People who keep house plants in heated rooms need to dampen the leaves every day. They need a plant mister bottle: a refillable bottle, worked by hand, that gives one burst of fine mist for each press. One hand holds and works it while the other parts the leaves, and the aim must not shift during a burst.

The mister stands on the windowsill between uses. It should look like an ornament and not like a cleaning spray, show its water level, and stay clear after years of wiping. It is filled at the tap. Its opening should follow a standard packaging finish, so that more than one supplier can make the container.

This is a middle-priced gift: cost matters, but so does the finish. The maker is an injection moulder of housewares with simple hand assembly. It has no unscrewing moulds, and its core pins may be at most 12 diameters long.

| Target or limit | Value |
|---|---|
| Yearly volume | 200,000 |
| Water held, below the neck | at least 200 mL |
| Water moved by one press | at least 1.5 mL |
| Effort of a press | at most 40 N |
| Travel of a press | at most 30 mm |
| Clear opening for filling | at least 20 mm |
| Size | at most 180 mm high, 110 x 95 mm in plan |
| Empty mass | 150 to 250 g, so that it stays put but doesn't tire the hand |
| Push on the outlet's tip | 10 N without damage |
| Life | 50,000 presses |
| Place | indoors, 5 to 40 °C, hard tap water, used upright |
| Knocked over when full | no running leak |

**Design reasoning**

## What one burst asks of the hand

I take 0.3 MPa as the pressure for a fine mist, and 0.5 MPa as proof. The piston's area sets both the effort and the travel:

| Bore | Travel for 1.5 mL | Water's push at 0.3 MPa | Result |
|---|---|---|---|
| 8 mm | 29.8 mm | 15 N | Uses all the travel, with nothing left for losses |
| 8.5 mm | 26.4 mm | 17 N | Taken, with a 28 mm stroke |
| 9.5 mm | 21.2 mm | 21 N | Up to about 45 N when pressed off axis |
| 12 mm | 13.3 mm | 34 N | Over 40 N once spring and seal are added |

The chosen pair moves 56.7 mm² x 28 mm = 1.59 mL.

## Where the pump goes

| Alternative | Why it loses | Taken |
|---|---|---|
| Air-blast atomiser | Air at a tenth of the water's mass is 0.15 g, or 125 mL a press | Piston that pumps the water itself |
| Nozzle in the button | The aim would move 28 mm in each burst | Fixed spout |
| Trigger | The 30 mm limit lets a lever save 7% of the effort at most; it adds a pivot and a link, and looks like a cleaning spray | Upright thumb plunger |
| Barrel wholly above the cap | About 43 mm taller, so 205 mm | Barrel sunk through the neck |
| PET bottle | About 35 g, so some 60 g in all | Glass, 200 g |
| Zinc pump body | 11 cm³ x 6.6 = 73 g against 13 g; about 290 g in all | Plated PC-ABS |

## Two tubes through one neck

A sunk barrel delivers from its foot, so a riser must bring the water back up beside it. The barrel is 13.6 mm across, 5 mm off the cap's axis; the riser is 6.4 mm across, 9 mm off it on the other side. Both turn with the cap and sweep 24.4 mm. A 28 mm finish has a thread root of about 25 mm, which leaves no room for glass. I take GPI 33-400 with a 25.5 mm bore, which leaves 1.1 mm on diameter, or 0.6 mm in a bottle at the lower limit of 25 mm. The finish alone doesn't assure that bore, so the order must state it.

A thread inside the closed cap would need an unscrewing core. A separate open ring with a single turn draws straight, so the thread goes on a liner cemented into the skirt. Six keys take its torque. A 1.5 mm gasket is squeezed 0.3 mm, or 20%, on the rim.

Air enters by a 0.5 mm pinhole in the roof. Surface tension holds 4 x 0.072 / 0.0005 = 576 Pa there. A full bottle on its side puts up to 45.5 mm of water over the hole, or 446 Pa.

## Piston, spring and stops

The seal is LDPE, which slides without grease, and its lip is drawn 0.3 mm over the bore. The mould's core must taper, so the barrel is reamed parallel over the lip's whole travel.

The spring is 0.63 mm wire, 6.8 mm outside, with 29 working coils and a closed one at each end. Its rate is 70,000 x 0.63⁴ / (8 x 6.17³ x 29) = 0.20 N/mm. From 73 mm free, it gives 4.3 N at rest and 9.9 N pressed, with about 4.5 mm left before it is solid. I estimate the lip's drag on the way up at 3 N, which leaves 1.3 N to bring the piston back.

The plunger's collar meets the bush at the top, and the seal's pilot meets the hollow spring guide at the bottom. Water leaves through that guide.

## Valves without springs

A 4 mm inlet ball and a 3 mm outlet ball rest on cones by their weight, and lift 1.5 and 1.8 mm. Ends of the pump body cage them, so no extra pieces are needed. A cross tube joins the barrel's foot to the riser. Its side core leaves a hole, which a plug closes.

## The finger's pull and a knock on the spout

A forefinger in a ring takes the thumb's 40 N, so the bottle isn't pushed down. As the two act 17.9 mm apart, a moment of 716 Nmm is left for the rest of the hand. An open hook on the barrel, 2.8 mm thick, would see 40 x 11.1 / 8.95 = 50 MPa, close to the yield of PC-ABS, so the ring also joins the cap. Its stress when held at both ends is still to be worked out, and set against fatigue over 50,000 presses; if it is too high, the ring must be thicker.

The nozzle's tip is 43.5 mm out from the riser's axis and 33.5 mm above the spout's socket, so 55 mm away. In the worst direction, a 10 N push on it gives 550 / 10.6 = 52 MPa at the foot of a 5.9 x 0.5 mm tube. That is over the yield of ABS, but under the 75 MPa or so at which even soft C260 brass yields. The tube goes 6.3 mm into a socket, over a hollow tenon 13.5 mm long, and is bonded to a saddle on the brace.

## Spinning the water

Two grooves, 0.6 mm square, spin the water in a 1.7 mm chamber behind a 0.5 mm orifice. At 24.5 m/s and a discharge coefficient of about 0.4, this passes 0.196 x 24.5 x 0.4 = 1.9 mL/s, so a burst lasts about 0.8 s. That the mist is fine isn't shown: its drop size must be measured, and if it is too coarse, the orifice must be smaller. The nozzle cap unscrews for cleaning. Its O-ring sits behind a cone that keeps pressure from pushing it out.

## Making 200,000 a year

| Pieces | Material | Process, and what it asks |
|---|---|---|
| Bottle | Glass | Bought, with a clear coating outside below the neck; coarse thread, gasket on the rim |
| Pump body | PC-ABS | Moulded, reamed, black-chromed; riser bored by two pins that meet near its middle |
| Valve housing | ABS | Moulded with one side core, plated |
| Plunger | PC-ABS | Moulded, parted along the rod, cored from both ends, plated |
| Bush; button | PC-ABS; ABS | Open-and-shut moulds, plated; bonded faces bare |
| Liner, plug, nozzle cap | ABS | Open-and-shut moulds |
| Nozzle stem | ABS | Moulded with two splits, plated |
| Piston seal | LDPE | Moulded, parted at the lip's end so that no line crosses the lip |
| Spout | Brass C260 | Tube with one bend, plated |
| Spring | Stainless 304 | Coiled |
| Gasket | EPDM | Die-cut |
| Balls; O-ring | Stainless 316; nitrile | Bought, stock sizes |

## Order of assembly

1. Lay the gasket in the cap and cement the liner under it.
2. Plug the valve housing, drop in both balls, and cement it to barrel and riser.
3. Push the seal onto the plunger; put spring and plunger into the barrel.
4. Weld the bush in while holding it against the spring; cement the button on.
5. Bond the nozzle stem into the spout, and the spout to the body.
6. Fit the O-ring and nozzle cap, test the spray, wipe the rod with silicone grease now that all bonds are made, and screw the head onto the bottle.

## Check against the brief

| Target | Verdict |
|---|---|
| 200,000 a year, middle price | Processes suit the volume; not costed, so pieces and assembly must be priced before release |
| 200 mL | Met: about 245 mL, or nearly 240 mL with the pump in it. The intake stops 6.5 mm above the floor, so some 26 mL stays behind. The clear glass shows the level |
| 1.5 mL a press | To be tested: 1.59 mL swept, which leaves only 0.09 mL for losses. If they are larger, the stroke must grow, by up to 2 mm or 0.11 mL |
| 40 N | Not shown yet. With about 6 N of seal friction, a straight press takes 17 + 4 + 6 = 27 N at the start and 17 + 10 + 6 = 33 N at the end. I estimate 36 N with spring and lip at the top of their tolerances, and about 39 N pressed 15° off axis on a dry rod; that leaves 1 N on guessed friction, and is to be tested; above 40 N, the lip must press less on the bore |
| 30 mm travel | Met: 28 mm |
| 20 mm opening | Met: 25.5 mm, and 25 mm at the least; standard finish |
| Size | Met: 161.9 mm high, 95 x 82 mm |
| 150 to 250 g | Met by estimate: 200 g of glass, about 5 g of coating and about 28 g of head make 233 g, so the bottle's order must cap the glass at 217 g |
| 10 N on the tip | Tube met; its bonded joints and the ABS nozzle to be tested |
| 50,000 presses | To be tested, mainly the lip's wear and the ring's fatigue |
| Hard water, 5 to 40 °C | To be tested; there is no strainer, and the pump is bonded shut, so the intake must get one if grit holds a ball open |
| Knocked over | To be tested; the vent should hold clean water, but the unsprung balls may let the nozzle drip; if it runs, the outlet ball needs a spring |
| One hand | To be tested for a steady aim against the 716 Nmm, and on big hands. The gap between barrel and ring is 24 mm, which passes a finger of US ring size 15, or 23.8 mm. A gap of 20.3 mm would leave only 640 Nmm, but thick fingers wouldn't pass |
| No unscrewing moulds | Met |
| Core pins | Met: the riser's are 10 times their root diameter, and 11.5 times their mean diameter at most. That is slender, and flash where they meet must be watched |

A 9.5 mm bore with a 25.5 mm stroke and a 12 N spring would move 1.8 mL, but would take 42 N at the top of the tolerances and about 45 N off axis. A 9 mm bore would save 2 N and still move 1.6 mL, but that is too little. The 8.5 mm bore saves 4 N and the 10 N spring another 2 N, so the 45 N becomes about 39 N, at the price of a smaller burst and a slightly taller mister.

The glass may break if dropped, and bare shards can cut. So the bottle is bought with a clear coating outside, about 0.2 mm thick, that holds them together. It stops below the neck, to leave the thread and rim to their standard, and adds to the bottle's cost.

Still to be tested before release are the mist's drop size, the burst, which has only 0.09 mL to spare for losses, the piston's return and the effort off axis, full coated bottles when dropped and after wiping, and the ring on big hands.

design.py (build123d, millimetres) builds the pieces and their assembly, and ends with product, the parts list, where each made piece names the folder of its shop programs. Its other words: bodies: what moves as one, the first standing still; joins: how the copies of a body hold; joints: a tree, each at 0 in the pose drawn; holds_by: the pair that keeps a setting, or hand, or load; flexible: thin and springy; stops: copies that meet at the end of a range; springs: their two ends; order: each copy with the way it comes from, and how far; show: about six seconds of the product at work; comes_out: pulls right out; yearly: how many are made in a year; spec: the ratings, loads, sizes and flows of such a product; lead: screwed in along its way.

FILE: design.py
"""Glass plant mister: a thumb-driven piston pump with two ball valves and a swirl nozzle."""
from math import cos, radians, sin, sqrt, tan

from build123d import *


DRAFT_ANGLE = 0.6
DRAFT, STEEPER = tan(radians(DRAFT_ANGLE)), 1.5  # the wide walls of cap and liner take that multiple of the draft
PLAY = 0.1  # on diameter, in cemented seats
GAP = 0.2  # between mouldings that pass each other
EDGE = 0.4  # lead-ins and broken edges

# Bottle; heights from the floor, outlines as (radius, height)
FOOT_R, FOOT_BEAD, FOOT_ARC = 41, 5, 125
RIBS, RIB_R, GROOVE_R, RIB_Z = 16, 39.7, 38, (11, 47.5)
SHOULDER, THROAT_R, THROAT_ROUND = [(39.8, 50.2), (40.2, 52), (39.5, 54.5), (30.5, 66)], 16, 2.3
GLASS, GLASS_FLOOR, GLASS_ROUND, PUSH_UP = 2, 5.5, 4, 1.5
NECK_T, NECK_E, NECK_H, NECK_S, NECK_BORE = 31.8, 29.4, 10.4, 1.15, 25.5  # GPI 33-400 neck finish
NECK_PITCH, NECK_BEAD, NECK_CREST, NECK_TURNS, NECK_FLANK = 25.4 / 6, 2.4, 1, 1.2, 30  # its thread of 6 to the inch

# Pump body; heights from the cap's mouth
CAP_Z, CAP_D, CAP_H, CAP_CROWN, CAP_ROUND = 76.5, 37, 11.3, 0.4, 0.8
RIM_D, RIM_H = 38.6, 1
GRIPS, GRIP_D, GRIP_PROUD, GRIP_H = 18, 1.3, 0.4, (6, 4)
ROOF_Z, SKIRT_BORE, KEYS, KEY_W, KEY_H = 10, 35, 6, 2, 1.5
VENT_D, VENT_CONE_D, VENT_AT = 0.5, 1.4, (-3, 9)
BARREL_X, BARREL_D, BARREL_TOP, BARREL_END, STEP_Z, STEP = 5, 13.6, 40.5, -25, -8, 0.3
BORE, STROKE, OVERRUN, BORE_DRILL, DRILL_POINT = 8.5, 28, 1.4, 8.3, 118
CORED_BORE = 8.4  # reamed parallel, as the mould's pin needs half a degree of draft
SEAT_D, LEAD_IN, SPRING_BORE, FLOOR = 10.5, 2, 7.2, 1.3
BARREL_SPIGOT_D, BARREL_NOSE_D, BARREL_FOOT, SPIGOT_L, TRAP = 11.2, 9.9, -31, 4, 1.2
PIPE_D, PIPE_BORE, DRAIN_D, CAGE_D, CAGE_BORE, CAGE_SLOT = 5, 2.7, 1, 4.7, 2.6, 1.7
RISER_X, RISER_D, RISER_END = -9, 6.4, -19
RISER_BORE, RISER_STEP, RISER_SPIGOT_D, RISER_NOSE_D, RISER_FOOT = 2.8, -4, 4.4, 4, -26.5  # the bore steps where its two core pins meet
RISER_MOUTH, NOTCH_W, NOTCH_H = 2.2, 1, 1.5
SOCKET_D, SADDLE_T = 7.7, 1.1
SOCKET_TOP, BRACE, BRACE_Z, SADDLE_H = 17.2, 2, 25.2, 3
RING_AT, RING_R, RING_START, RING_ARC = (22.9, 22.7), 14.3, -114, 273  # 24 mm clear of the barrel, for thick fingers
RING_T = 2.8
RING_W, WEB, SOCKET_L = 8, 2, 6.3
SPOUT_TENON_L = 13.5  # from the socket's floor up inside the spout, nearly to its bend

# Thread liner, and gasket of 40 Shore A
LINER_BORE, LINER_THREAD_D, LINER_CREST, LINER_THREAD_Z = 32.5, 30.1, 0.4, 1  # to GPI 33-400
GASKET_D, GASKET_BORE, GASKET_T, GASKET_SQUEEZE = 32.3, 25.5, 1.5, 0.3

# Valve housing; heights from the cross tube's axis
CROSS_Z, CROSS_D = 44, 4.4
CUP_D, CUP_NECK_D, CUP_BOTTOM, CUP_TOP = 14.4, 13.2, -3.5, 3
INTAKE = [(4.3, -6.5), (3.8, -16), (3.3, -24), (2.5, -32)]
CHAMBER_Z, POCKET_D, POCKET_Z, INTAKE_BORE, PASSAGE_D = -1.5, 5.4, -4.5, 3, 1.9
INLET_BALL, INLET_Z, INLET_THROAT, INLET_LIFT = 4, -12, 2.6, 1.5
OUTLET_BALL, OUTLET_Z, OUTLET_THROAT, SEAT_ANGLE = 3, 3.2, 1.7, 30
PLUG_D, PLUG_L, PLUG_HEAD_D, PLUG_HEAD_T, PLUG_X = 2.4, 3.2, 4.4, 0.9, 6.2
DIMPLE_D, DIMPLE = 2, 0.5  # sinks the gate's vestige in the plug's head

# Plunger, from its lower end, and piston seal, from the spring's seat
ROD_D, ROD_OUT = 6, 34.2
TENON_D, TENON_L, ROD_CORE, ROD_WEB = 5, 4.5, 3.1, 1.5
STUB_D, STUB_L, STOP_D, STOP_T = 6.8, 3, 7.8, 1.4
HEEL_D, PISTON_WEB, PILOT_D, PILOT_L = 8.38, 1.2, 5, 4.8
LIP_D, LIP_L, LIP_ROOT, LIP_TIP = 8.8, 1.4, 0.5, 0.3  # short and thin, to drag lightly; drawn free, 0.3 over the bore
SPRING_D, SPRING_WIRE, SPRING_COILS, SPRING_FREE, SPRING_PRESSED = 6.8, 0.63, 29, 73, 24

# Bush, from the barrel's top, and button, from the foot of its hub
BUSH_D, BUSH_FLANGE, BUSH_DOME_D, BUSH_TOP_D, BUSH_ROUND, BUSH_H = 13.1, 1.2, 10.4, 7, 2.4, 3
BUSH_BORE, SHEAR, SHEAR_L = 6.2, 0.2, 1.5
BUTTON_D, BUTTON_TOP_D, BUTTON_T, BUTTON_RIM, BUTTON_ROUND, HUB_D, HUB_L = 23.3, 14.5, 3.2, 1, 0.8, 7, 4.5
DISH_D, DISH = 12.5, 1.2

# Spout; heights from the top of its socket
SPOUT_D, SPOUT_RISE, SPOUT_ANGLE, SPOUT_BEND, SPOUT_L = 5.9, 15, 23, 11, 37.8
SPOUT_WALL = 0.5

# Nozzle stem, seal and cap; heights from the stem's flange
FLANGE_D, FLANGE_T, FLARE_L = 9.7, 0.6, 2.2
STEM_L, STEM_BORE, PORT_W, PORT_Z = 7, 2.2, 1.3, 4.2
NOSE_D, NOSE_L, NOSE_THREAD_D, NOSE_THREAD_Z = 6.3, 2.6, 7.3, 0.7
NOSE_PITCH, NOSE_CREST, NOSE_FLANK, NOSE_TURNS, THREAD_PLAY = 1.25, 0.25, 30, 1.15, 0.15
POST_D, POST_FLATS, POST_BORE, SWIRL_ROOM, SWIRL_GROOVE = 3.7, 2.8, 4.2, 1.7, 0.6
NOZZLE_SEAL, GLAND_CORD, GLAND_ANGLE = (3.5, 1.2), 0.95, 30  # a cone in the cap squeezes the cord to that size at the post's foot
COLLAR_D = 9.4
COLLAR_END, BAND_END, FLUTES, FLUTE_D, FLUTE_DEPTH = 4.5, 2.2, 24, 0.7, 0.2
TIP_D, TIP_END_D, TIP_BEVEL, NOZZLE_L = 6.4, 5.5, 1.2, 9.5
NOZZLE_THREAD_Z, NOZZLE_WALL, ORIFICE, ORIFICE_CONE_D = 0.65, 1.2, 0.5, 1.6
LUGS, LUG_ARC, SLIT_OVER = 3, 60, 3  # the thread is in arcs, each under a slit in the shoulder, for want of an unscrewing mould

# What follows from the sizes
RIM_Z = CAP_Z + ROOF_Z - GASKET_T + GASKET_SQUEEZE
NECK_THREAD_Z = RIM_Z - NECK_S - NECK_BEAD / 2 - NECK_TURNS * NECK_PITCH
SPRING_Z = BARREL_FOOT + FLOOR
SPRING_L = SPRING_PRESSED + STROKE
PISTON_Z = SPRING_Z + SPRING_L
PLUNGER_Z = PISTON_Z + PISTON_WEB
BUSH_END = PLUNGER_Z + STUB_L + STOP_T
BORE_TOP, BORE_END = BUSH_END - STOP_T, PISTON_Z - STROKE - LIP_L - OVERRUN
PIPE_TOP = PISTON_Z - STROKE - PILOT_L
ROD_TOP = BARREL_TOP + BUSH_H + ROD_OUT - PLUNGER_Z
ROD_MIDDLE = (ROD_TOP + TENON_L) / 2
SPOUT_TENON_TOP = SOCKET_TOP - SOCKET_L + SPOUT_TENON_L
DROP = CAP_Z - CROSS_Z
ELBOW_X = RISER_X - BARREL_X
CHAMBER_D = BARREL_NOSE_D + GAP
CAGE_END = INLET_Z + INLET_LIFT + sqrt(INLET_BALL**2 - CAGE_BORE**2) / 2 - DROP
OUTLET_LIFT = RISER_FOOT + DROP - OUTLET_Z - sqrt(OUTLET_BALL**2 - RISER_MOUTH**2) / 2
GLAND_Z, POST_END = NOSE_L + EDGE, NOZZLE_L - NOZZLE_WALL
GLAND_R = (POST_D + GLAND_CORD + GLAND_CORD / tan(radians(45 - GLAND_ANGLE / 2))) / 2 - EDGE * tan(radians(GLAND_ANGLE))
GLAND_TOP = GLAND_Z + (GLAND_R - POST_BORE / 2) / tan(radians(GLAND_ANGLE))
NOZZLE_MINOR, NOZZLE_MAJOR = NOSE_D + THREAD_PLAY, NOSE_THREAD_D + THREAD_PLAY
# Both caps' threads are set so that they bear on the back of the male thread
LINER_LAG = (NECK_CREST + LINER_CREST + (NECK_T - LINER_THREAD_D) * tan(radians(NECK_FLANK))) / 2 + 0.02
LINER_TURN = 360 * (CAP_Z + LINER_THREAD_Z + LINER_LAG - NECK_THREAD_Z) / NECK_PITCH
NOZZLE_LAG = NOSE_CREST + (NOSE_THREAD_D - NOZZLE_MINOR) / 2 * tan(radians(NOSE_FLANK)) + 0.02
NOZZLE_TURN = 360 * (NOZZLE_THREAD_Z + NOZZLE_LAG - NOSE_THREAD_Z) / NOSE_PITCH
LUG_PLACES = [Pos(0, 0, k * NOSE_PITCH / LUGS) * Rot(0, 0, NOZZLE_TURN + k * 360 / LUGS) for k in range(LUGS)]
NECK_FORM, LINER_FORM = (NECK_PITCH, NECK_CREST, NECK_FLANK), (NECK_PITCH, LINER_CREST, NECK_FLANK)
NOSE_FORM = (NOSE_PITCH, NOSE_CREST, NOSE_FLANK)
KNEE = Vector(0, 0, SPOUT_RISE)
AIM = Vector(-cos(radians(SPOUT_ANGLE)), 0, sin(radians(SPOUT_ANGLE)))
NOSE = Plane(KNEE + AIM * SPOUT_L, x_dir=(0, 1, 0), z_dir=AIM)
BARREL, RISER, ELBOW = Plane((BARREL_X, 0, 0)), Plane((RISER_X, 0, 0)), Plane((ELBOW_X, 0, 0))
UP = (Align.CENTER, Align.CENTER, Align.MIN)
CUT = Mode.SUBTRACT


def section(*points):
    """A closed outline in the XZ plane."""
    with BuildSketch(Plane.XZ) as sketch:
        with BuildLine():
            Polyline(*points, close=True)
        make_face()
    return sketch.sketch


def revolved(*points, on=Plane.XY, mode=Mode.ADD):
    """Revolves (radius, height) points, closed to the axis at both ends, about the normal of a plane."""
    ends = [(0, z) for r, z in (points[-1], points[0]) if r]
    return revolve(on * section(*points, *ends), Axis(on.origin, on.z_dir), mode=mode)


def wall(d, start, end, way=-1):
    """The two ends of a drafted round wall, d across at start, that narrows (-1) or widens (1) toward end."""
    return [(d / 2, start), (d / 2 + way * DRAFT * abs(end - start), end)]


def seat(ball, z, pocket, throat):
    """The cone on which a ball rests with its centre at z, from pocket down to throat."""
    apex = z - ball / 2 / sin(radians(SEAT_ANGLE))
    return [(d / 2, apex + d / 2 / tan(radians(SEAT_ANGLE))) for d in (pocket, throat)]


def stepped(d, end):
    """A tube that hangs from the cap's roof, with a slight step a little way down."""
    collar = wall(d, ROOF_Z, STEP_Z)
    return [*collar, *wall(2 * collar[1][0] - STEP, STEP_Z, end)]


def spigot(d, z, nose_d, foot):
    """A cemented land from height z down, with a lead-in, and under it a nose that stays dry."""
    return [*wall(d, z, z - SPIGOT_L + EDGE), *wall(nose_d, z - SPIGOT_L, foot)]


def socket(d, z, nose_d):
    """The seat of such a spigot: a lead-in, the land, and a ledge round the nose that traps spare cement."""
    floor = z - SPIGOT_L - TRAP
    return [((d + PLAY + EDGE) / 2, z), *wall(d + PLAY, z - EDGE, floor), ((nose_d + GAP) / 2, floor)]


def thread(root_d, crest_d, form, z, turns):
    """A right-hand thread rib, outside or inside, from height z; it is sunk into its wall, and its crest has draft."""
    pitch, crest, flank = form
    root, tip = root_d / 2 + (0.05 if root_d > crest_d else -0.05), crest_d / 2
    foot = crest / 2 + tan(radians(flank)) * abs(tip - root)
    with BuildPart() as rib:
        with BuildLine():
            Helix(pitch, pitch * turns, root, center=(0, 0, z))
        sweep(section((root, z - foot), (tip + 0.01, z - crest / 2), (tip - 0.01, z + crest / 2), (root, z + foot)), is_frenet=True)
    return rib.part


def make_bottle():
    stand, neck, bore = FOOT_R - FOOT_BEAD, NECK_E / 2, NECK_BORE / 2
    band, inside = GROOVE_R - EDGE, GROOVE_R - GLASS
    (flare, belly, knee, dome), throat = SHOULDER, (THROAT_R, RIM_Z - NECK_H)
    with BuildPart() as bottle:
        with BuildSketch(Plane.XZ):
            with BuildLine():
                Polyline((neck, CAP_Z), (neck, RIM_Z), (0, RIM_Z), (0, PUSH_UP), (stand - FOOT_BEAD, PUSH_UP), (stand - 1, 0), (stand, 0))
                bead = JernArc((stand, 0), (1, 0), FOOT_BEAD, FOOT_ARC)
                Polyline(bead @ 1, (band, RIB_Z[0]), (band, RIB_Z[1]), flare)
                ThreePointArc(flare, belly, knee)
                ThreePointArc(knee, dome, throat)
                RadiusArc(throat, (neck, CAP_Z), THROAT_ROUND)
            make_face()
        revolve(axis=Axis.Z)
        with BuildSketch(Plane.XY.offset(FOOT_BEAD)):  # ribs
            with BuildLine():
                spots = [Vector(RIB_R if k % 2 else GROOVE_R, 0).rotate(Axis.Z, 180 * k / RIBS) for k in range(2 * RIBS + 1)]
                for k in range(0, 2 * RIBS, 2):
                    ThreePointArc(*spots[k:k + 3])
            make_face()
        extrude(amount=belly[1] - FOOT_BEAD)
        with BuildSketch(Plane.XZ) as room:
            with BuildLine():
                vault = ThreePointArc((inside, knee[1]), (dome[0] - GLASS, dome[1] - GLASS), (bore, throat[1] - GLASS))
                Polyline(vault @ 1, (bore, RIM_Z), (0, RIM_Z), (0, GLASS_FLOOR), (inside, GLASS_FLOOR), vault @ 0)
            make_face()
            fillet(room.vertices().filter_by(lambda v: v.X > 1 and v.Y < CAP_Z), GLASS_ROUND)
        revolve(axis=Axis.Z, mode=CUT)
        add(thread(NECK_E, NECK_T, NECK_FORM, NECK_THREAD_Z, NECK_TURNS))
    return bottle.part


def make_pump_body(reamed=True):
    cap, skirt, barrel, boss, tube = CAP_D / 2, SKIRT_BORE / 2, BARREL_D / 2, SOCKET_D / 2, SPOUT_D / 2
    socket_floor = SOCKET_TOP - SOCKET_L
    with BuildPart() as body:
        # Cap, with long and short grip ribs in turn
        with BuildSketch(Plane.XZ) as outline:
            Polygon((0, 0), (RIM_D / 2, 0), (RIM_D / 2, RIM_H), (cap, RIM_H + EDGE / 2), (cap, CAP_H), (0, CAP_H + CAP_CROWN), align=None)
            fillet(outline.vertices().sort_by(Axis.Y)[-2], CAP_ROUND)
        revolve(axis=Axis.Z)
        for height, start in zip(GRIP_H, (180 / GRIPS, 0)):
            with BuildPart(mode=Mode.PRIVATE) as grip:
                Cylinder(GRIP_D / 2, height, align=UP)
                fillet(grip.edges().sort_by(Axis.Z)[-1], GRIP_D / 2 - 0.1)
            with PolarLocations(cap + GRIP_PROUD - GRIP_D / 2, GRIPS, start_angle=start):
                add(grip.part)
        # Finger ring
        with BuildLine(Plane.XZ) as hoop:
            CenterArc(RING_AT, RING_R, RING_START, RING_ARC)
        with BuildSketch(Plane(hoop.line @ 0, x_dir=(0, 1, 0), z_dir=hoop.line % 0)):
            SlotOverall(RING_W, RING_T)
        sweep(path=hoop.line)
        # Inside of the cap: the keys take the liner's torque and centre the gasket
        revolved(*wall(SKIRT_BORE, 0, ROOF_Z, -STEEPER), mode=CUT)
        with Locations((0, 0, ROOF_Z - KEY_H)), PolarLocations(LINER_BORE / 2, KEYS):
            Box(skirt - LINER_BORE / 2, KEY_W, KEY_H, align=(Align.MIN, Align.CENTER, Align.MIN))
        # Barrel, and under it the cage of the inlet ball
        revolved((barrel - EDGE, BARREL_TOP), (barrel, BARREL_TOP - EDGE), *stepped(BARREL_D, BARREL_END),
                 *spigot(BARREL_SPIGOT_D, BARREL_END, BARREL_NOSE_D, BARREL_FOOT), *wall(CAGE_D, BARREL_FOOT, CAGE_END), on=BARREL)
        revolved(*wall(CAGE_BORE, CAGE_END, BARREL_FOOT), on=BARREL, mode=CUT)
        side = wall(CAGE_SLOT, CAGE_END, BARREL_FOOT)
        extrude(BARREL * section(*side, *[(-x, z) for x, z in side[::-1]]), CAGE_D, both=True, mode=CUT)
        # Spout socket and riser
        revolved((boss - EDGE, SOCKET_TOP), (boss, SOCKET_TOP - EDGE), (boss, ROOF_Z), *stepped(RISER_D, RISER_END),
                 *spigot(RISER_SPIGOT_D, RISER_END, RISER_NOSE_D, RISER_FOOT), on=RISER)
        # Web, and the brace with the saddle to which the spout is bonded
        with BuildSketch(Plane.XZ), Locations((RISER_X, CAP_H)):
            Rectangle(-ELBOW_X, SOCKET_TOP - CAP_H - EDGE / 2, align=Align.MIN)
        extrude(amount=WEB / 2, both=True)
        brace = section((tube - EDGE, BRACE_Z + BRACE), (-ELBOW_X, BRACE_Z + BRACE), (-ELBOW_X, BRACE_Z), (tube + SADDLE_T + GAP, BRACE_Z),
                        (tube + SADDLE_T, BRACE_Z - SADDLE_H), (tube - EDGE, BRACE_Z - SADDLE_H))
        extrude(RISER * brace, BRACE / 2, both=True)
        # Bush's seat, lead-in for the piston's lip, cylinder, and the floor that centres the spring
        revolved(((SEAT_D + EDGE) / 2, BARREL_TOP), *wall(SEAT_D, BARREL_TOP - EDGE, BORE_TOP + LEAD_IN),
                 *wall(CORED_BORE, BORE_TOP, BARREL_END), (SPRING_BORE / 2, SPRING_Z), on=BARREL, mode=CUT)
        if reamed:
            point = BORE_END - BORE_DRILL / 2 / tan(radians(DRILL_POINT / 2))
            revolved((BORE / 2, BARREL_TOP), (BORE / 2, BORE_END), (BORE_DRILL / 2, BORE_END), (0, point), on=BARREL, mode=CUT)
        # Spring guide: it stops the piston, takes the air out from just under it, and has a drain at its foot
        revolved(*wall(PIPE_D, SPRING_Z, PIPE_TOP), on=BARREL)
        revolved(*wall(PIPE_BORE, PIPE_TOP, BARREL_FOOT), on=BARREL, mode=CUT)
        with Locations((BARREL_X - (PIPE_D + SPRING_BORE) / 4, 0, BARREL_FOOT)):
            Cylinder(DRAIN_D / 2, FLOOR, align=UP, mode=CUT)
        # The spout's seat, the hollow tenon that it is bonded over, and the riser's bore; the notch lets water past the lifted outlet ball
        revolved(*wall(SPOUT_D + PLAY, socket_floor, BRACE_Z + BRACE, 1), on=RISER, mode=CUT)
        revolved(*wall(SPOUT_D - 2 * SPOUT_WALL - PLAY, socket_floor, SPOUT_TENON_TOP), on=RISER)
        revolved(*wall(RISER_BORE, SPOUT_TENON_TOP, RISER_STEP), *wall(RISER_MOUTH, RISER_FOOT, RISER_STEP)[::-1], on=RISER, mode=CUT)
        with Locations((RISER_X, 0, RISER_FOOT)):
            Box(NOTCH_W, RISER_D, NOTCH_H, align=UP, mode=CUT)
        # Vent: a pinhole lets air in, and is fine enough for a drop to close it when the bottle lies on its side
        revolved((VENT_CONE_D / 2, ROOF_Z), (VENT_D / 2, CAP_H - EDGE), (VENT_D / 2, CAP_H + CAP_CROWN), on=Plane((*VENT_AT, 0)), mode=CUT)
    return body.part


def make_thread_liner():
    # The cap's thread is one turn in an open ring, which draws straight, for want of an unscrewing mould
    waist = LINER_THREAD_Z + NECK_PITCH / 2
    with BuildPart() as liner:
        revolved(*wall(SKIRT_BORE - PLAY, 0, ROOF_Z, -STEEPER))
        revolved(*wall(LINER_BORE, waist, ROOF_Z, STEEPER)[::-1], wall(LINER_BORE, waist, 0, STEEPER)[1], mode=CUT)
        add(thread(LINER_BORE, LINER_THREAD_D, LINER_FORM, LINER_THREAD_Z, 1).rotate(Axis.Z, LINER_TURN))
        with Locations((0, 0, ROOF_Z - KEY_H - GAP)), PolarLocations(LINER_BORE / 2, KEYS):
            Box(2 * KEY_W, KEY_W + GAP, 2 * KEY_H, align=UP, mode=CUT)
    return liner.part


def make_gasket():
    with BuildPart() as gasket:
        with BuildSketch():
            Circle(GASKET_D / 2)
            Circle(GASKET_BORE / 2, mode=CUT)
        extrude(amount=GASKET_T)
    return gasket.part

def cross_passage():
    """From the elbow across the cup, and on through the plug's seat in its far wall."""
    with BuildPart() as passage:
        revolved(*wall(PASSAGE_D, ELBOW_X - OUTLET_THROAT / 2, 0, 1), *wall(PLUG_D + PLAY, PLUG_X, 0)[::-1],
                 *wall(PLUG_HEAD_D + PLAY, PLUG_X, CUP_D / 2 + EDGE, 1), on=Plane.YZ)
    return passage.part

def make_valve_housing():
    top, elbow_top, elbow = BARREL_END + DROP, RISER_END + DROP, RISER_D / 2
    with BuildPart() as housing:
        # Cup and intake, elbow, cross tube
        revolved(*wall(CUP_NECK_D, CUP_TOP + EDGE, top)[::-1], wall(CUP_D, 0, CUP_TOP)[1], *wall(CUP_D, 0, CUP_BOTTOM), *INTAKE)
        with BuildSketch(Plane.XZ.shift_origin(ELBOW.origin)):
            with BuildLine():
                Polyline(*wall(RISER_D, 0, elbow_top), (0, elbow_top), (0, -elbow))
                RadiusArc((elbow, 0), (0, -elbow), elbow)
            make_face()
        revolve(axis=Axis(ELBOW.origin, ELBOW.z_dir))
        with BuildSketch(Plane.YZ):
            Circle(CROSS_D / 2)
        extrude(amount=ELBOW_X)
        # Barrel's socket and inlet seat, riser's socket and outlet seat
        revolved(*socket(BARREL_SPIGOT_D, top, BARREL_NOSE_D), wall(CHAMBER_D, top - SPIGOT_L - TRAP, CHAMBER_Z)[1], ((POCKET_D + EDGE) / 2, POCKET_Z),
                 *seat(INLET_BALL, INLET_Z, POCKET_D, INLET_THROAT), (INTAKE_BORE / 2, INTAKE[-1][1]), mode=CUT)
        revolved(*socket(RISER_SPIGOT_D, elbow_top, RISER_NOSE_D), *seat(OUTLET_BALL, OUTLET_Z, RISER_NOSE_D + PLAY, OUTLET_THROAT),
                 (OUTLET_THROAT / 2, 0), on=ELBOW, mode=CUT)
        add(cross_passage(), mode=CUT)
    return housing.part


def make_plug():
    with BuildPart() as plug:
        revolved(*wall(PLUG_HEAD_D, 0, -PLUG_HEAD_T)[::-1], *wall(PLUG_D, 0, PLUG_L - EDGE), (PLUG_D / 2 - EDGE, PLUG_L))
        revolved((DIMPLE_D / 2, -PLUG_HEAD_T), (DIMPLE_D / 2 - DIMPLE, DIMPLE - PLUG_HEAD_T), mode=CUT)
    return plug.part


def make_plunger():
    top, stub = ROD_TOP + TENON_L, STUB_D / 2
    with BuildPart() as plunger:
        revolved((stub - EDGE, 0), (stub, EDGE), (stub, STUB_L), (STOP_D / 2, STUB_L), (STOP_D / 2, STUB_L + STOP_T))
        Cylinder(ROD_D / 2, ROD_TOP, align=UP)
        revolved(*wall(TENON_D, ROD_TOP, top))
        revolved(*wall(ROD_CORE, top, ROD_MIDDLE + ROD_WEB / 2), mode=CUT)  # cored from both ends, on the dry side of the piston
        revolved(*wall(ROD_CORE, 0, ROD_MIDDLE - ROD_WEB / 2), mode=CUT)
    return plunger.part


def make_piston_seal():
    """A closed cup that needs no grease: its lip seals, its heel guides the plunger, and its pilot centres the spring."""
    top, heel, lip, pilot = PISTON_WEB + STUB_L, HEEL_D / 2, LIP_D / 2, PILOT_D / 2
    with BuildPart() as piston:
        revolved((pilot - EDGE, -PILOT_L), *wall(PILOT_D, 0, 2 * EDGE - PILOT_L)[::-1], (heel - LIP_ROOT, 0),
                 (lip - LIP_TIP, -LIP_L), (lip, -LIP_L), *wall(HEEL_D, 0, top))
        revolved(*wall(STUB_D, PISTON_WEB, top, 1)[::-1], *wall(PILOT_D - 2 * PISTON_WEB, PISTON_WEB, PISTON_WEB - PILOT_L), mode=CUT)
    return piston.part


def make_bush():
    flange, end = BUSH_D / 2, BUSH_END - BARREL_TOP
    with BuildPart() as bush:
        with BuildSketch(Plane.XZ):
            with BuildLine():
                dome = RadiusArc((BUSH_TOP_D / 2, BUSH_H), (BUSH_DOME_D / 2, BUSH_FLANGE), BUSH_ROUND)
                Polyline(dome @ 0, *wall(BUSH_BORE, BUSH_H, end, 1), (CORED_BORE / 2 - EDGE / 2, end), *wall(SEAT_D - PLAY, -SHEAR_L - EDGE, end + LEAD_IN)[::-1],
                         ((SEAT_D + SHEAR) / 2, -SHEAR_L), ((SEAT_D + SHEAR) / 2, 0),  # the band that melts into the barrel's mouth
                         (flange - EDGE, 0), *wall(BUSH_D, EDGE, BUSH_FLANGE), dome @ 1)
            make_face()
        revolve(axis=Axis.Z)
    return bush.part


def make_button():
    rim, top = BUTTON_D / 2, HUB_L + BUTTON_T
    with BuildPart() as button:
        with BuildSketch(Plane.XZ) as outline:
            with BuildLine():
                dish = TangentArc((0, top - DISH), (DISH_D / 2, top), tangent=(1, 0))
                flank = SagittaArc((BUTTON_TOP_D / 2, top), (rim - EDGE / 2, HUB_L + BUTTON_RIM), -EDGE / 4)
                Line(dish @ 1, flank @ 0)
                Polyline(flank @ 1, (rim, HUB_L), *wall(HUB_D, HUB_L, 0), (0, 0), dish @ 0)
            make_face()
            fillet(outline.vertices().filter_by(lambda v: v.X > 1 and v.Y > HUB_L + EDGE), BUTTON_ROUND)
            fillet(outline.vertices().sort_by_distance((HUB_D / 2, HUB_L))[0], EDGE)
        revolve(axis=Axis.Z)
        revolved(*wall(TENON_D + PLAY, 0, TENON_L + EDGE / 2), mode=CUT)
    return button.part


def make_spout():
    with BuildPart() as spout:
        with BuildLine() as path:
            FilletPolyline((0, 0, -SOCKET_L), KNEE, NOSE.origin - AIM * FLARE_L, radius=SPOUT_BEND)
        with BuildSketch(Plane.XY.offset(-SOCKET_L)):
            Circle(SPOUT_D / 2)
            Circle(SPOUT_D / 2 - SPOUT_WALL, mode=CUT)
        sweep(path=path.line)
    return spout.part


def make_nozzle_stem():
    """Bonded into the spout. Water leaves by the ports, runs along the post's flats, and is spun by two tangential grooves in its end."""
    plug, end = (SPOUT_D - PLAY) / 2 - SPOUT_WALL, -FLARE_L - STEM_L
    with BuildPart() as stem:
        revolved((plug - EDGE / 2, end), (plug, end + EDGE), (plug, -FLARE_L), (SPOUT_D / 2, -FLARE_L), (FLANGE_D / 2, -FLANGE_T), (FLANGE_D / 2, 0),
                 (NOSE_D / 2, 0), (NOSE_D / 2, NOSE_L), *wall(POST_D, NOSE_L, POST_END))
        add(thread(NOSE_D, NOSE_THREAD_D, NOSE_FORM, NOSE_THREAD_Z, NOSE_TURNS))
        revolved(*wall(STEM_BORE, end, PORT_Z + PORT_W - GAP), mode=CUT)
        with Locations((0, 0, PORT_Z)):
            Box(PORT_W, POST_BORE, PORT_W, align=UP, mode=CUT)
        with BuildSketch(Plane.XY.offset(PORT_Z)), GridLocations(0, POST_FLATS + POST_D, 1, 2):
            Rectangle(POST_D, POST_D)
        extrude(amount=POST_END - PORT_Z, taper=-DRAFT_ANGLE, mode=CUT)
        with BuildSketch(Plane.XY.offset(POST_END)):
            Circle(SWIRL_ROOM / 2)
            with PolarLocations(SWIRL_ROOM / 2 - 0.02, 2):
                Rectangle(SWIRL_GROOVE, POST_D / 2, align=(Align.MAX, Align.MIN))
        extrude(amount=-SWIRL_GROOVE, mode=CUT)
    return stem.part


def slit(outer, low):
    """The room over one arc of the nozzle cap's thread, out through the shoulder."""
    top, inner = COLLAR_END + EDGE, (TIP_D + NOZZLE_MINOR) / 4
    with BuildPart() as room:
        revolve(section((inner, low), *wall(2 * outer, low, top, 1), (inner, top)), Axis.Z, LUG_ARC + 2 * SLIT_OVER)
    return room.part.rotate(Axis.Z, -SLIT_OVER)


def make_nozzle_cap():
    """Screws down until its floor closes the swirl grooves. Its thread lies outside the seal, and stays dry."""
    with BuildPart() as nozzle:
        revolved(*wall(COLLAR_D, GAP, COLLAR_END), *wall(TIP_D, COLLAR_END, NOZZLE_L - TIP_BEVEL), (TIP_END_D / 2, NOZZLE_L))
        with Locations((0, 0, BAND_END)), PolarLocations((COLLAR_D + FLUTE_D) / 2 - FLUTE_DEPTH, FLUTES, start_angle=180 / FLUTES):
            Cylinder(FLUTE_D / 2, COLLAR_END, align=UP, mode=CUT)
        # Thread bore, the cone that holds the seal in against the pressure, room round the post, orifice
        revolved(*wall(NOZZLE_MAJOR, GAP, GLAND_Z), (GLAND_R, GLAND_Z), *wall(POST_BORE, GLAND_TOP, POST_END),
                 (ORIFICE / 2, POST_END), (ORIFICE / 2, POST_END + NOZZLE_WALL / 2), (ORIFICE_CONE_D / 2, NOZZLE_L), mode=CUT)
        for place in LUG_PLACES:
            add(place * slit(NOZZLE_MAJOR / 2 + 0.01, NOZZLE_THREAD_Z), mode=CUT)
            add(place * thread(NOZZLE_MAJOR, NOZZLE_MINOR, NOSE_FORM, NOZZLE_THREAD_Z, LUG_ARC / 360))
    return nozzle.part


def make_spring():
    with BuildPart() as spring:
        with BuildSketch():
            Circle(SPRING_D / 2)
            Circle(SPRING_D / 2 - SPRING_WIRE, mode=CUT)
        extrude(amount=SPRING_L)
    return spring.part


def make_o_ring(bore, cord):
    with BuildPart() as ring:
        Torus((bore + cord) / 2, cord / 2)
    return ring.part


def make_ball(d):
    with BuildPart() as ball:
        Sphere(d / 2)
    return ball.part


AT_CAP = Pos(0, 0, CAP_Z)
AT_BARREL = Pos(BARREL_X, 0, CAP_Z)
AT_VALVES = Pos(BARREL_X, 0, CROSS_Z)
AT_SPOUT = Pos(RISER_X, 0, CAP_Z + SOCKET_TOP)
AT_NOSE = AT_SPOUT * NOSE.location

if __name__ == "__main__":
    assembly = Compound(children=[
        Pos(0, 0, 0) * make_bottle(),  # Bottle-1
        AT_CAP * make_pump_body(),  # Pump body-1
        AT_CAP * make_thread_liner(),  # Thread liner-1
        AT_CAP * Pos(0, 0, ROOF_Z - GASKET_T) * make_gasket(),  # Gasket-1
        AT_VALVES * make_valve_housing(),  # Valve housing-1
        AT_VALVES * Pos(PLUG_X, 0, 0) * Rot(0, -90, 0) * make_plug(),  # Plug-1
        AT_VALVES * Pos(0, 0, INLET_Z) * make_ball(INLET_BALL),  # Inlet ball-1
        AT_VALVES * Pos(ELBOW_X, 0, OUTLET_Z) * make_ball(OUTLET_BALL),  # Outlet ball-1
        AT_BARREL * Pos(0, 0, SPRING_Z) * make_spring(),  # Spring-1
        AT_BARREL * Pos(0, 0, PLUNGER_Z) * make_plunger(),  # Plunger-1
        AT_BARREL * Pos(0, 0, PISTON_Z) * make_piston_seal(),  # Piston seal-1
        AT_BARREL * Pos(0, 0, BARREL_TOP) * make_bush(),  # Bush-1
        AT_BARREL * Pos(0, 0, PLUNGER_Z + ROD_TOP) * make_button(),  # Button-1
        AT_SPOUT * make_spout(),  # Spout-1
        AT_NOSE * make_nozzle_stem(),  # Nozzle stem-1
        AT_NOSE * make_nozzle_cap(),  # Nozzle cap-1
        AT_NOSE * Pos(0, 0, NOSE_L + GLAND_CORD / 2) * make_o_ring(*NOZZLE_SEAL),  # Nozzle seal-1
    ])

GUNMETAL = "#45403a chrome"
ABOVE, BELOW = [0, 0, 1], [0, 0, -1]
THUMB = 40  # N on the button, and back through the finger in the ring
product = {
    "name": "Glass plant mister",
    "yearly": 200000,
    "pieces": {
        "Bottle": {"bought": "ribbed glass bottle 82 x 85, GPI 33-400 neck, bore 25 or more, clear shard-holding coating outside below the neck", "material": "glass", "finish": "#10b4d8 clear", "grams": 205},
        "Pump body": {"folder": "pump_body", "material": "PC-ABS", "finish": GUNMETAL},
        "Thread liner": {"folder": "thread_liner", "material": "ABS", "finish": "black plastic"},
        "Gasket": {"folder": "gasket", "material": "rubber EPDM", "finish": "black rubber"},
        "Valve housing": {"folder": "valve_housing", "material": "ABS", "finish": GUNMETAL},
        "Plug": {"folder": "plug", "material": "ABS", "finish": "#45403a plastic"},
        "Inlet ball": {"bought": f"BALL {INLET_BALL}", "material": "stainless steel 316"},
        "Outlet ball": {"bought": f"BALL {OUTLET_BALL}", "material": "stainless steel 316"},
        "Spring": {"folder": "spring", "material": "stainless steel 304", "finish": "stainless steel"},
        "Plunger": {"folder": "plunger", "material": "PC-ABS", "finish": GUNMETAL},
        "Piston seal": {"folder": "piston_seal", "material": "LDPE", "finish": "white plastic", "flexible": True},
        "Bush": {"folder": "bush", "material": "PC-ABS", "finish": GUNMETAL},
        "Button": {"folder": "button", "material": "ABS", "finish": GUNMETAL},
        "Spout": {"folder": "spout", "material": "brass C260", "finish": GUNMETAL},
        "Nozzle stem": {"folder": "nozzle_stem", "material": "ABS", "finish": GUNMETAL},
        "Nozzle cap": {"folder": "nozzle_cap", "material": "ABS", "finish": "#65483a plastic"},
        "Nozzle seal": {"bought": "ORING {}x{}".format(*NOZZLE_SEAL), "material": "rubber NBR"},
    },
    "bodies": {
        "bottle": ["Bottle-1"],
        "head": ["Pump body-1", "Thread liner-1", "Gasket-1", "Valve housing-1", "Plug-1", "Spring-1", "Bush-1", "Spout-1", "Nozzle stem-1", "Nozzle seal-1"],
        "plunger": ["Plunger-1", "Piston seal-1", "Button-1"],
        "inlet ball": ["Inlet ball-1"],
        "outlet ball": ["Outlet ball-1"],
        "nozzle": ["Nozzle cap-1"],
    },
    "joins": [  # on bare faces: solvent cement between mouldings, put on the spigot only, and epoxy on the brass spout
        ["Thread liner-1", "Pump body-1", "glue"],
        ["Valve housing-1", "Pump body-1", "glue"],
        ["Plug-1", "Valve housing-1", "glue"],
        ["Bush-1", "Pump body-1", "weld"],  # ultrasonic; the horn holds the bush down against the spring
        ["Button-1", "Plunger-1", "glue"],
        ["Spout-1", "Pump body-1", "glue"],
        ["Nozzle stem-1", "Spout-1", "glue"],
    ],
    "joints": [
        {"name": "cap", "type": "screw", "on": "bottle", "moves": "head", "at": [0, 0, CAP_Z], "axis": ABOVE, "pitch": NECK_PITCH, "range": [0, 360 * NECK_TURNS],
         "comes_out": True, "holds_by": ["Gasket-1", "Bottle-1"]},
        # The plunger can also turn in its bush, and the balls roll freely in their cages
        {"name": "press", "type": "slide", "on": "head", "moves": "plunger", "at": [BARREL_X, 0, CAP_Z + BARREL_TOP], "axis": BELOW, "range": [0, STROKE]},
        {"name": "inlet", "type": "slide", "on": "head", "moves": "inlet ball", "at": [BARREL_X, 0, CROSS_Z + INLET_Z], "axis": ABOVE, "range": [0, INLET_LIFT], "holds_by": "load"},
        {"name": "outlet", "type": "slide", "on": "head", "moves": "outlet ball", "at": [RISER_X, 0, CROSS_Z + OUTLET_Z], "axis": ABOVE, "range": [0, OUTLET_LIFT], "holds_by": "load"},
        {"name": "nozzle", "type": "screw", "on": "head", "moves": "nozzle", "at": AT_NOSE.position, "axis": AIM, "pitch": NOSE_PITCH, "range": [0, 360 * NOSE_L / NOSE_PITCH],
         "comes_out": True, "holds_by": ["Nozzle cap-1", "Nozzle seal-1"]},
    ],
    "stops": [
        {"joint": "press", "at": 0, "between": ["Plunger-1", "Bush-1"]},
        {"joint": "press", "at": STROKE, "between": ["Piston seal-1", "Pump body-1"]},
        {"joint": "inlet", "at": 0, "between": ["Inlet ball-1", "Valve housing-1"]},
        {"joint": "inlet", "at": INLET_LIFT, "between": ["Inlet ball-1", "Pump body-1"]},
        {"joint": "outlet", "at": 0, "between": ["Outlet ball-1", "Valve housing-1"]},
        {"joint": "outlet", "at": OUTLET_LIFT, "between": ["Outlet ball-1", "Pump body-1"]},
        {"joint": "nozzle", "at": 0, "between": ["Nozzle cap-1", "Nozzle stem-1"]},
    ],
    "springs": [{"copy": "Spring-1", "from": ["head", [BARREL_X, 0, CAP_Z + SPRING_Z]], "to": ["plunger", [BARREL_X, 0, CAP_Z + PISTON_Z]]}],
    "order": [
        {"group": "valves", "steps": [
            {"put": ["Valve housing-1"]},
            {"put": ["Plug-1"], "from": [1, 0, 0], "travel": 6},
            {"put": ["Inlet ball-1", "Outlet ball-1"], "from": ABOVE, "travel": 25}]},
        {"group": "piston", "steps": [
            {"put": ["Plunger-1"]},
            {"put": ["Piston seal-1"], "from": BELOW, "travel": 10}]},
        {"group": "spout", "steps": [
            {"put": ["Spout-1"]},
            {"put": ["Nozzle stem-1"], "from": AIM, "travel": 12}]},
        {"group": "pump", "steps": [
            {"put": ["Pump body-1"]},
            {"put": ["Gasket-1"], "from": BELOW, "travel": 55},
            {"put": ["Thread liner-1"], "from": BELOW, "travel": 55},
            {"put": ["@valves"], "from": BELOW, "travel": 20},
            {"put": ["Spring-1"], "from": ABOVE, "travel": 73},
            {"put": ["@piston"], "from": ABOVE, "travel": 25},
            {"put": ["Bush-1"], "from": ABOVE, "travel": 60},
            {"put": ["Button-1"], "from": ABOVE, "travel": 10},
            {"put": ["@spout"], "from": ABOVE, "travel": 20},
            {"put": ["Nozzle seal-1"], "from": AIM, "travel": 12},
            {"put": ["Nozzle cap-1"], "path": [AIM * NOSE_L, AIM * 6], "lead": NOSE_PITCH, "at": AT_NOSE.position}]},
        {"put": ["Bottle-1"]},
        {"put": ["@pump"], "path": [[0, 0, NECK_TURNS * NECK_PITCH], [0, 0, 75]], "lead": NECK_PITCH, "at": [0, 0, CAP_Z]},
    ],
    "show": 2 * [
        {"move": {"outlet": OUTLET_LIFT}, "seconds": 0.2},
        {"move": {"press": STROKE}, "seconds": 1.1},
        {"move": {"outlet": 0, "inlet": INLET_LIFT}, "seconds": 0.3},
        {"move": {"press": 0}, "seconds": 1},
        {"move": {"inlet": 0}, "seconds": 0.3},
    ],
    "spec": {
        "size": [95, 82, 162],
        "grams": 235,
        "loads": [{"joint": "press", "newtons": THUMB}, {"in": "Pump body-1", "bar": 5},
                  {"on": "Pump body-1", "newtons": THUMB, "way": ABOVE, "at": [RING_AT[0], 0, CAP_Z + RING_AT[1] + RING_R]}],
        # The inlet opens on the way up and the outlet on the way down, never both at once
        "flows": [{"of": "water", "bar": 3, "in": [BARREL_X, 0, CROSS_Z + INTAKE[-1][1] + 1], "out": (AT_NOSE * Pos(0, 0, NOZZLE_L - NOZZLE_WALL / 2)).position,
                   "open": {"inlet": INLET_LIFT, "outlet": OUTLET_LIFT}, "shut": {"inlet": 0, "outlet": 0}, "bore": ORIFICE}],
    },
}
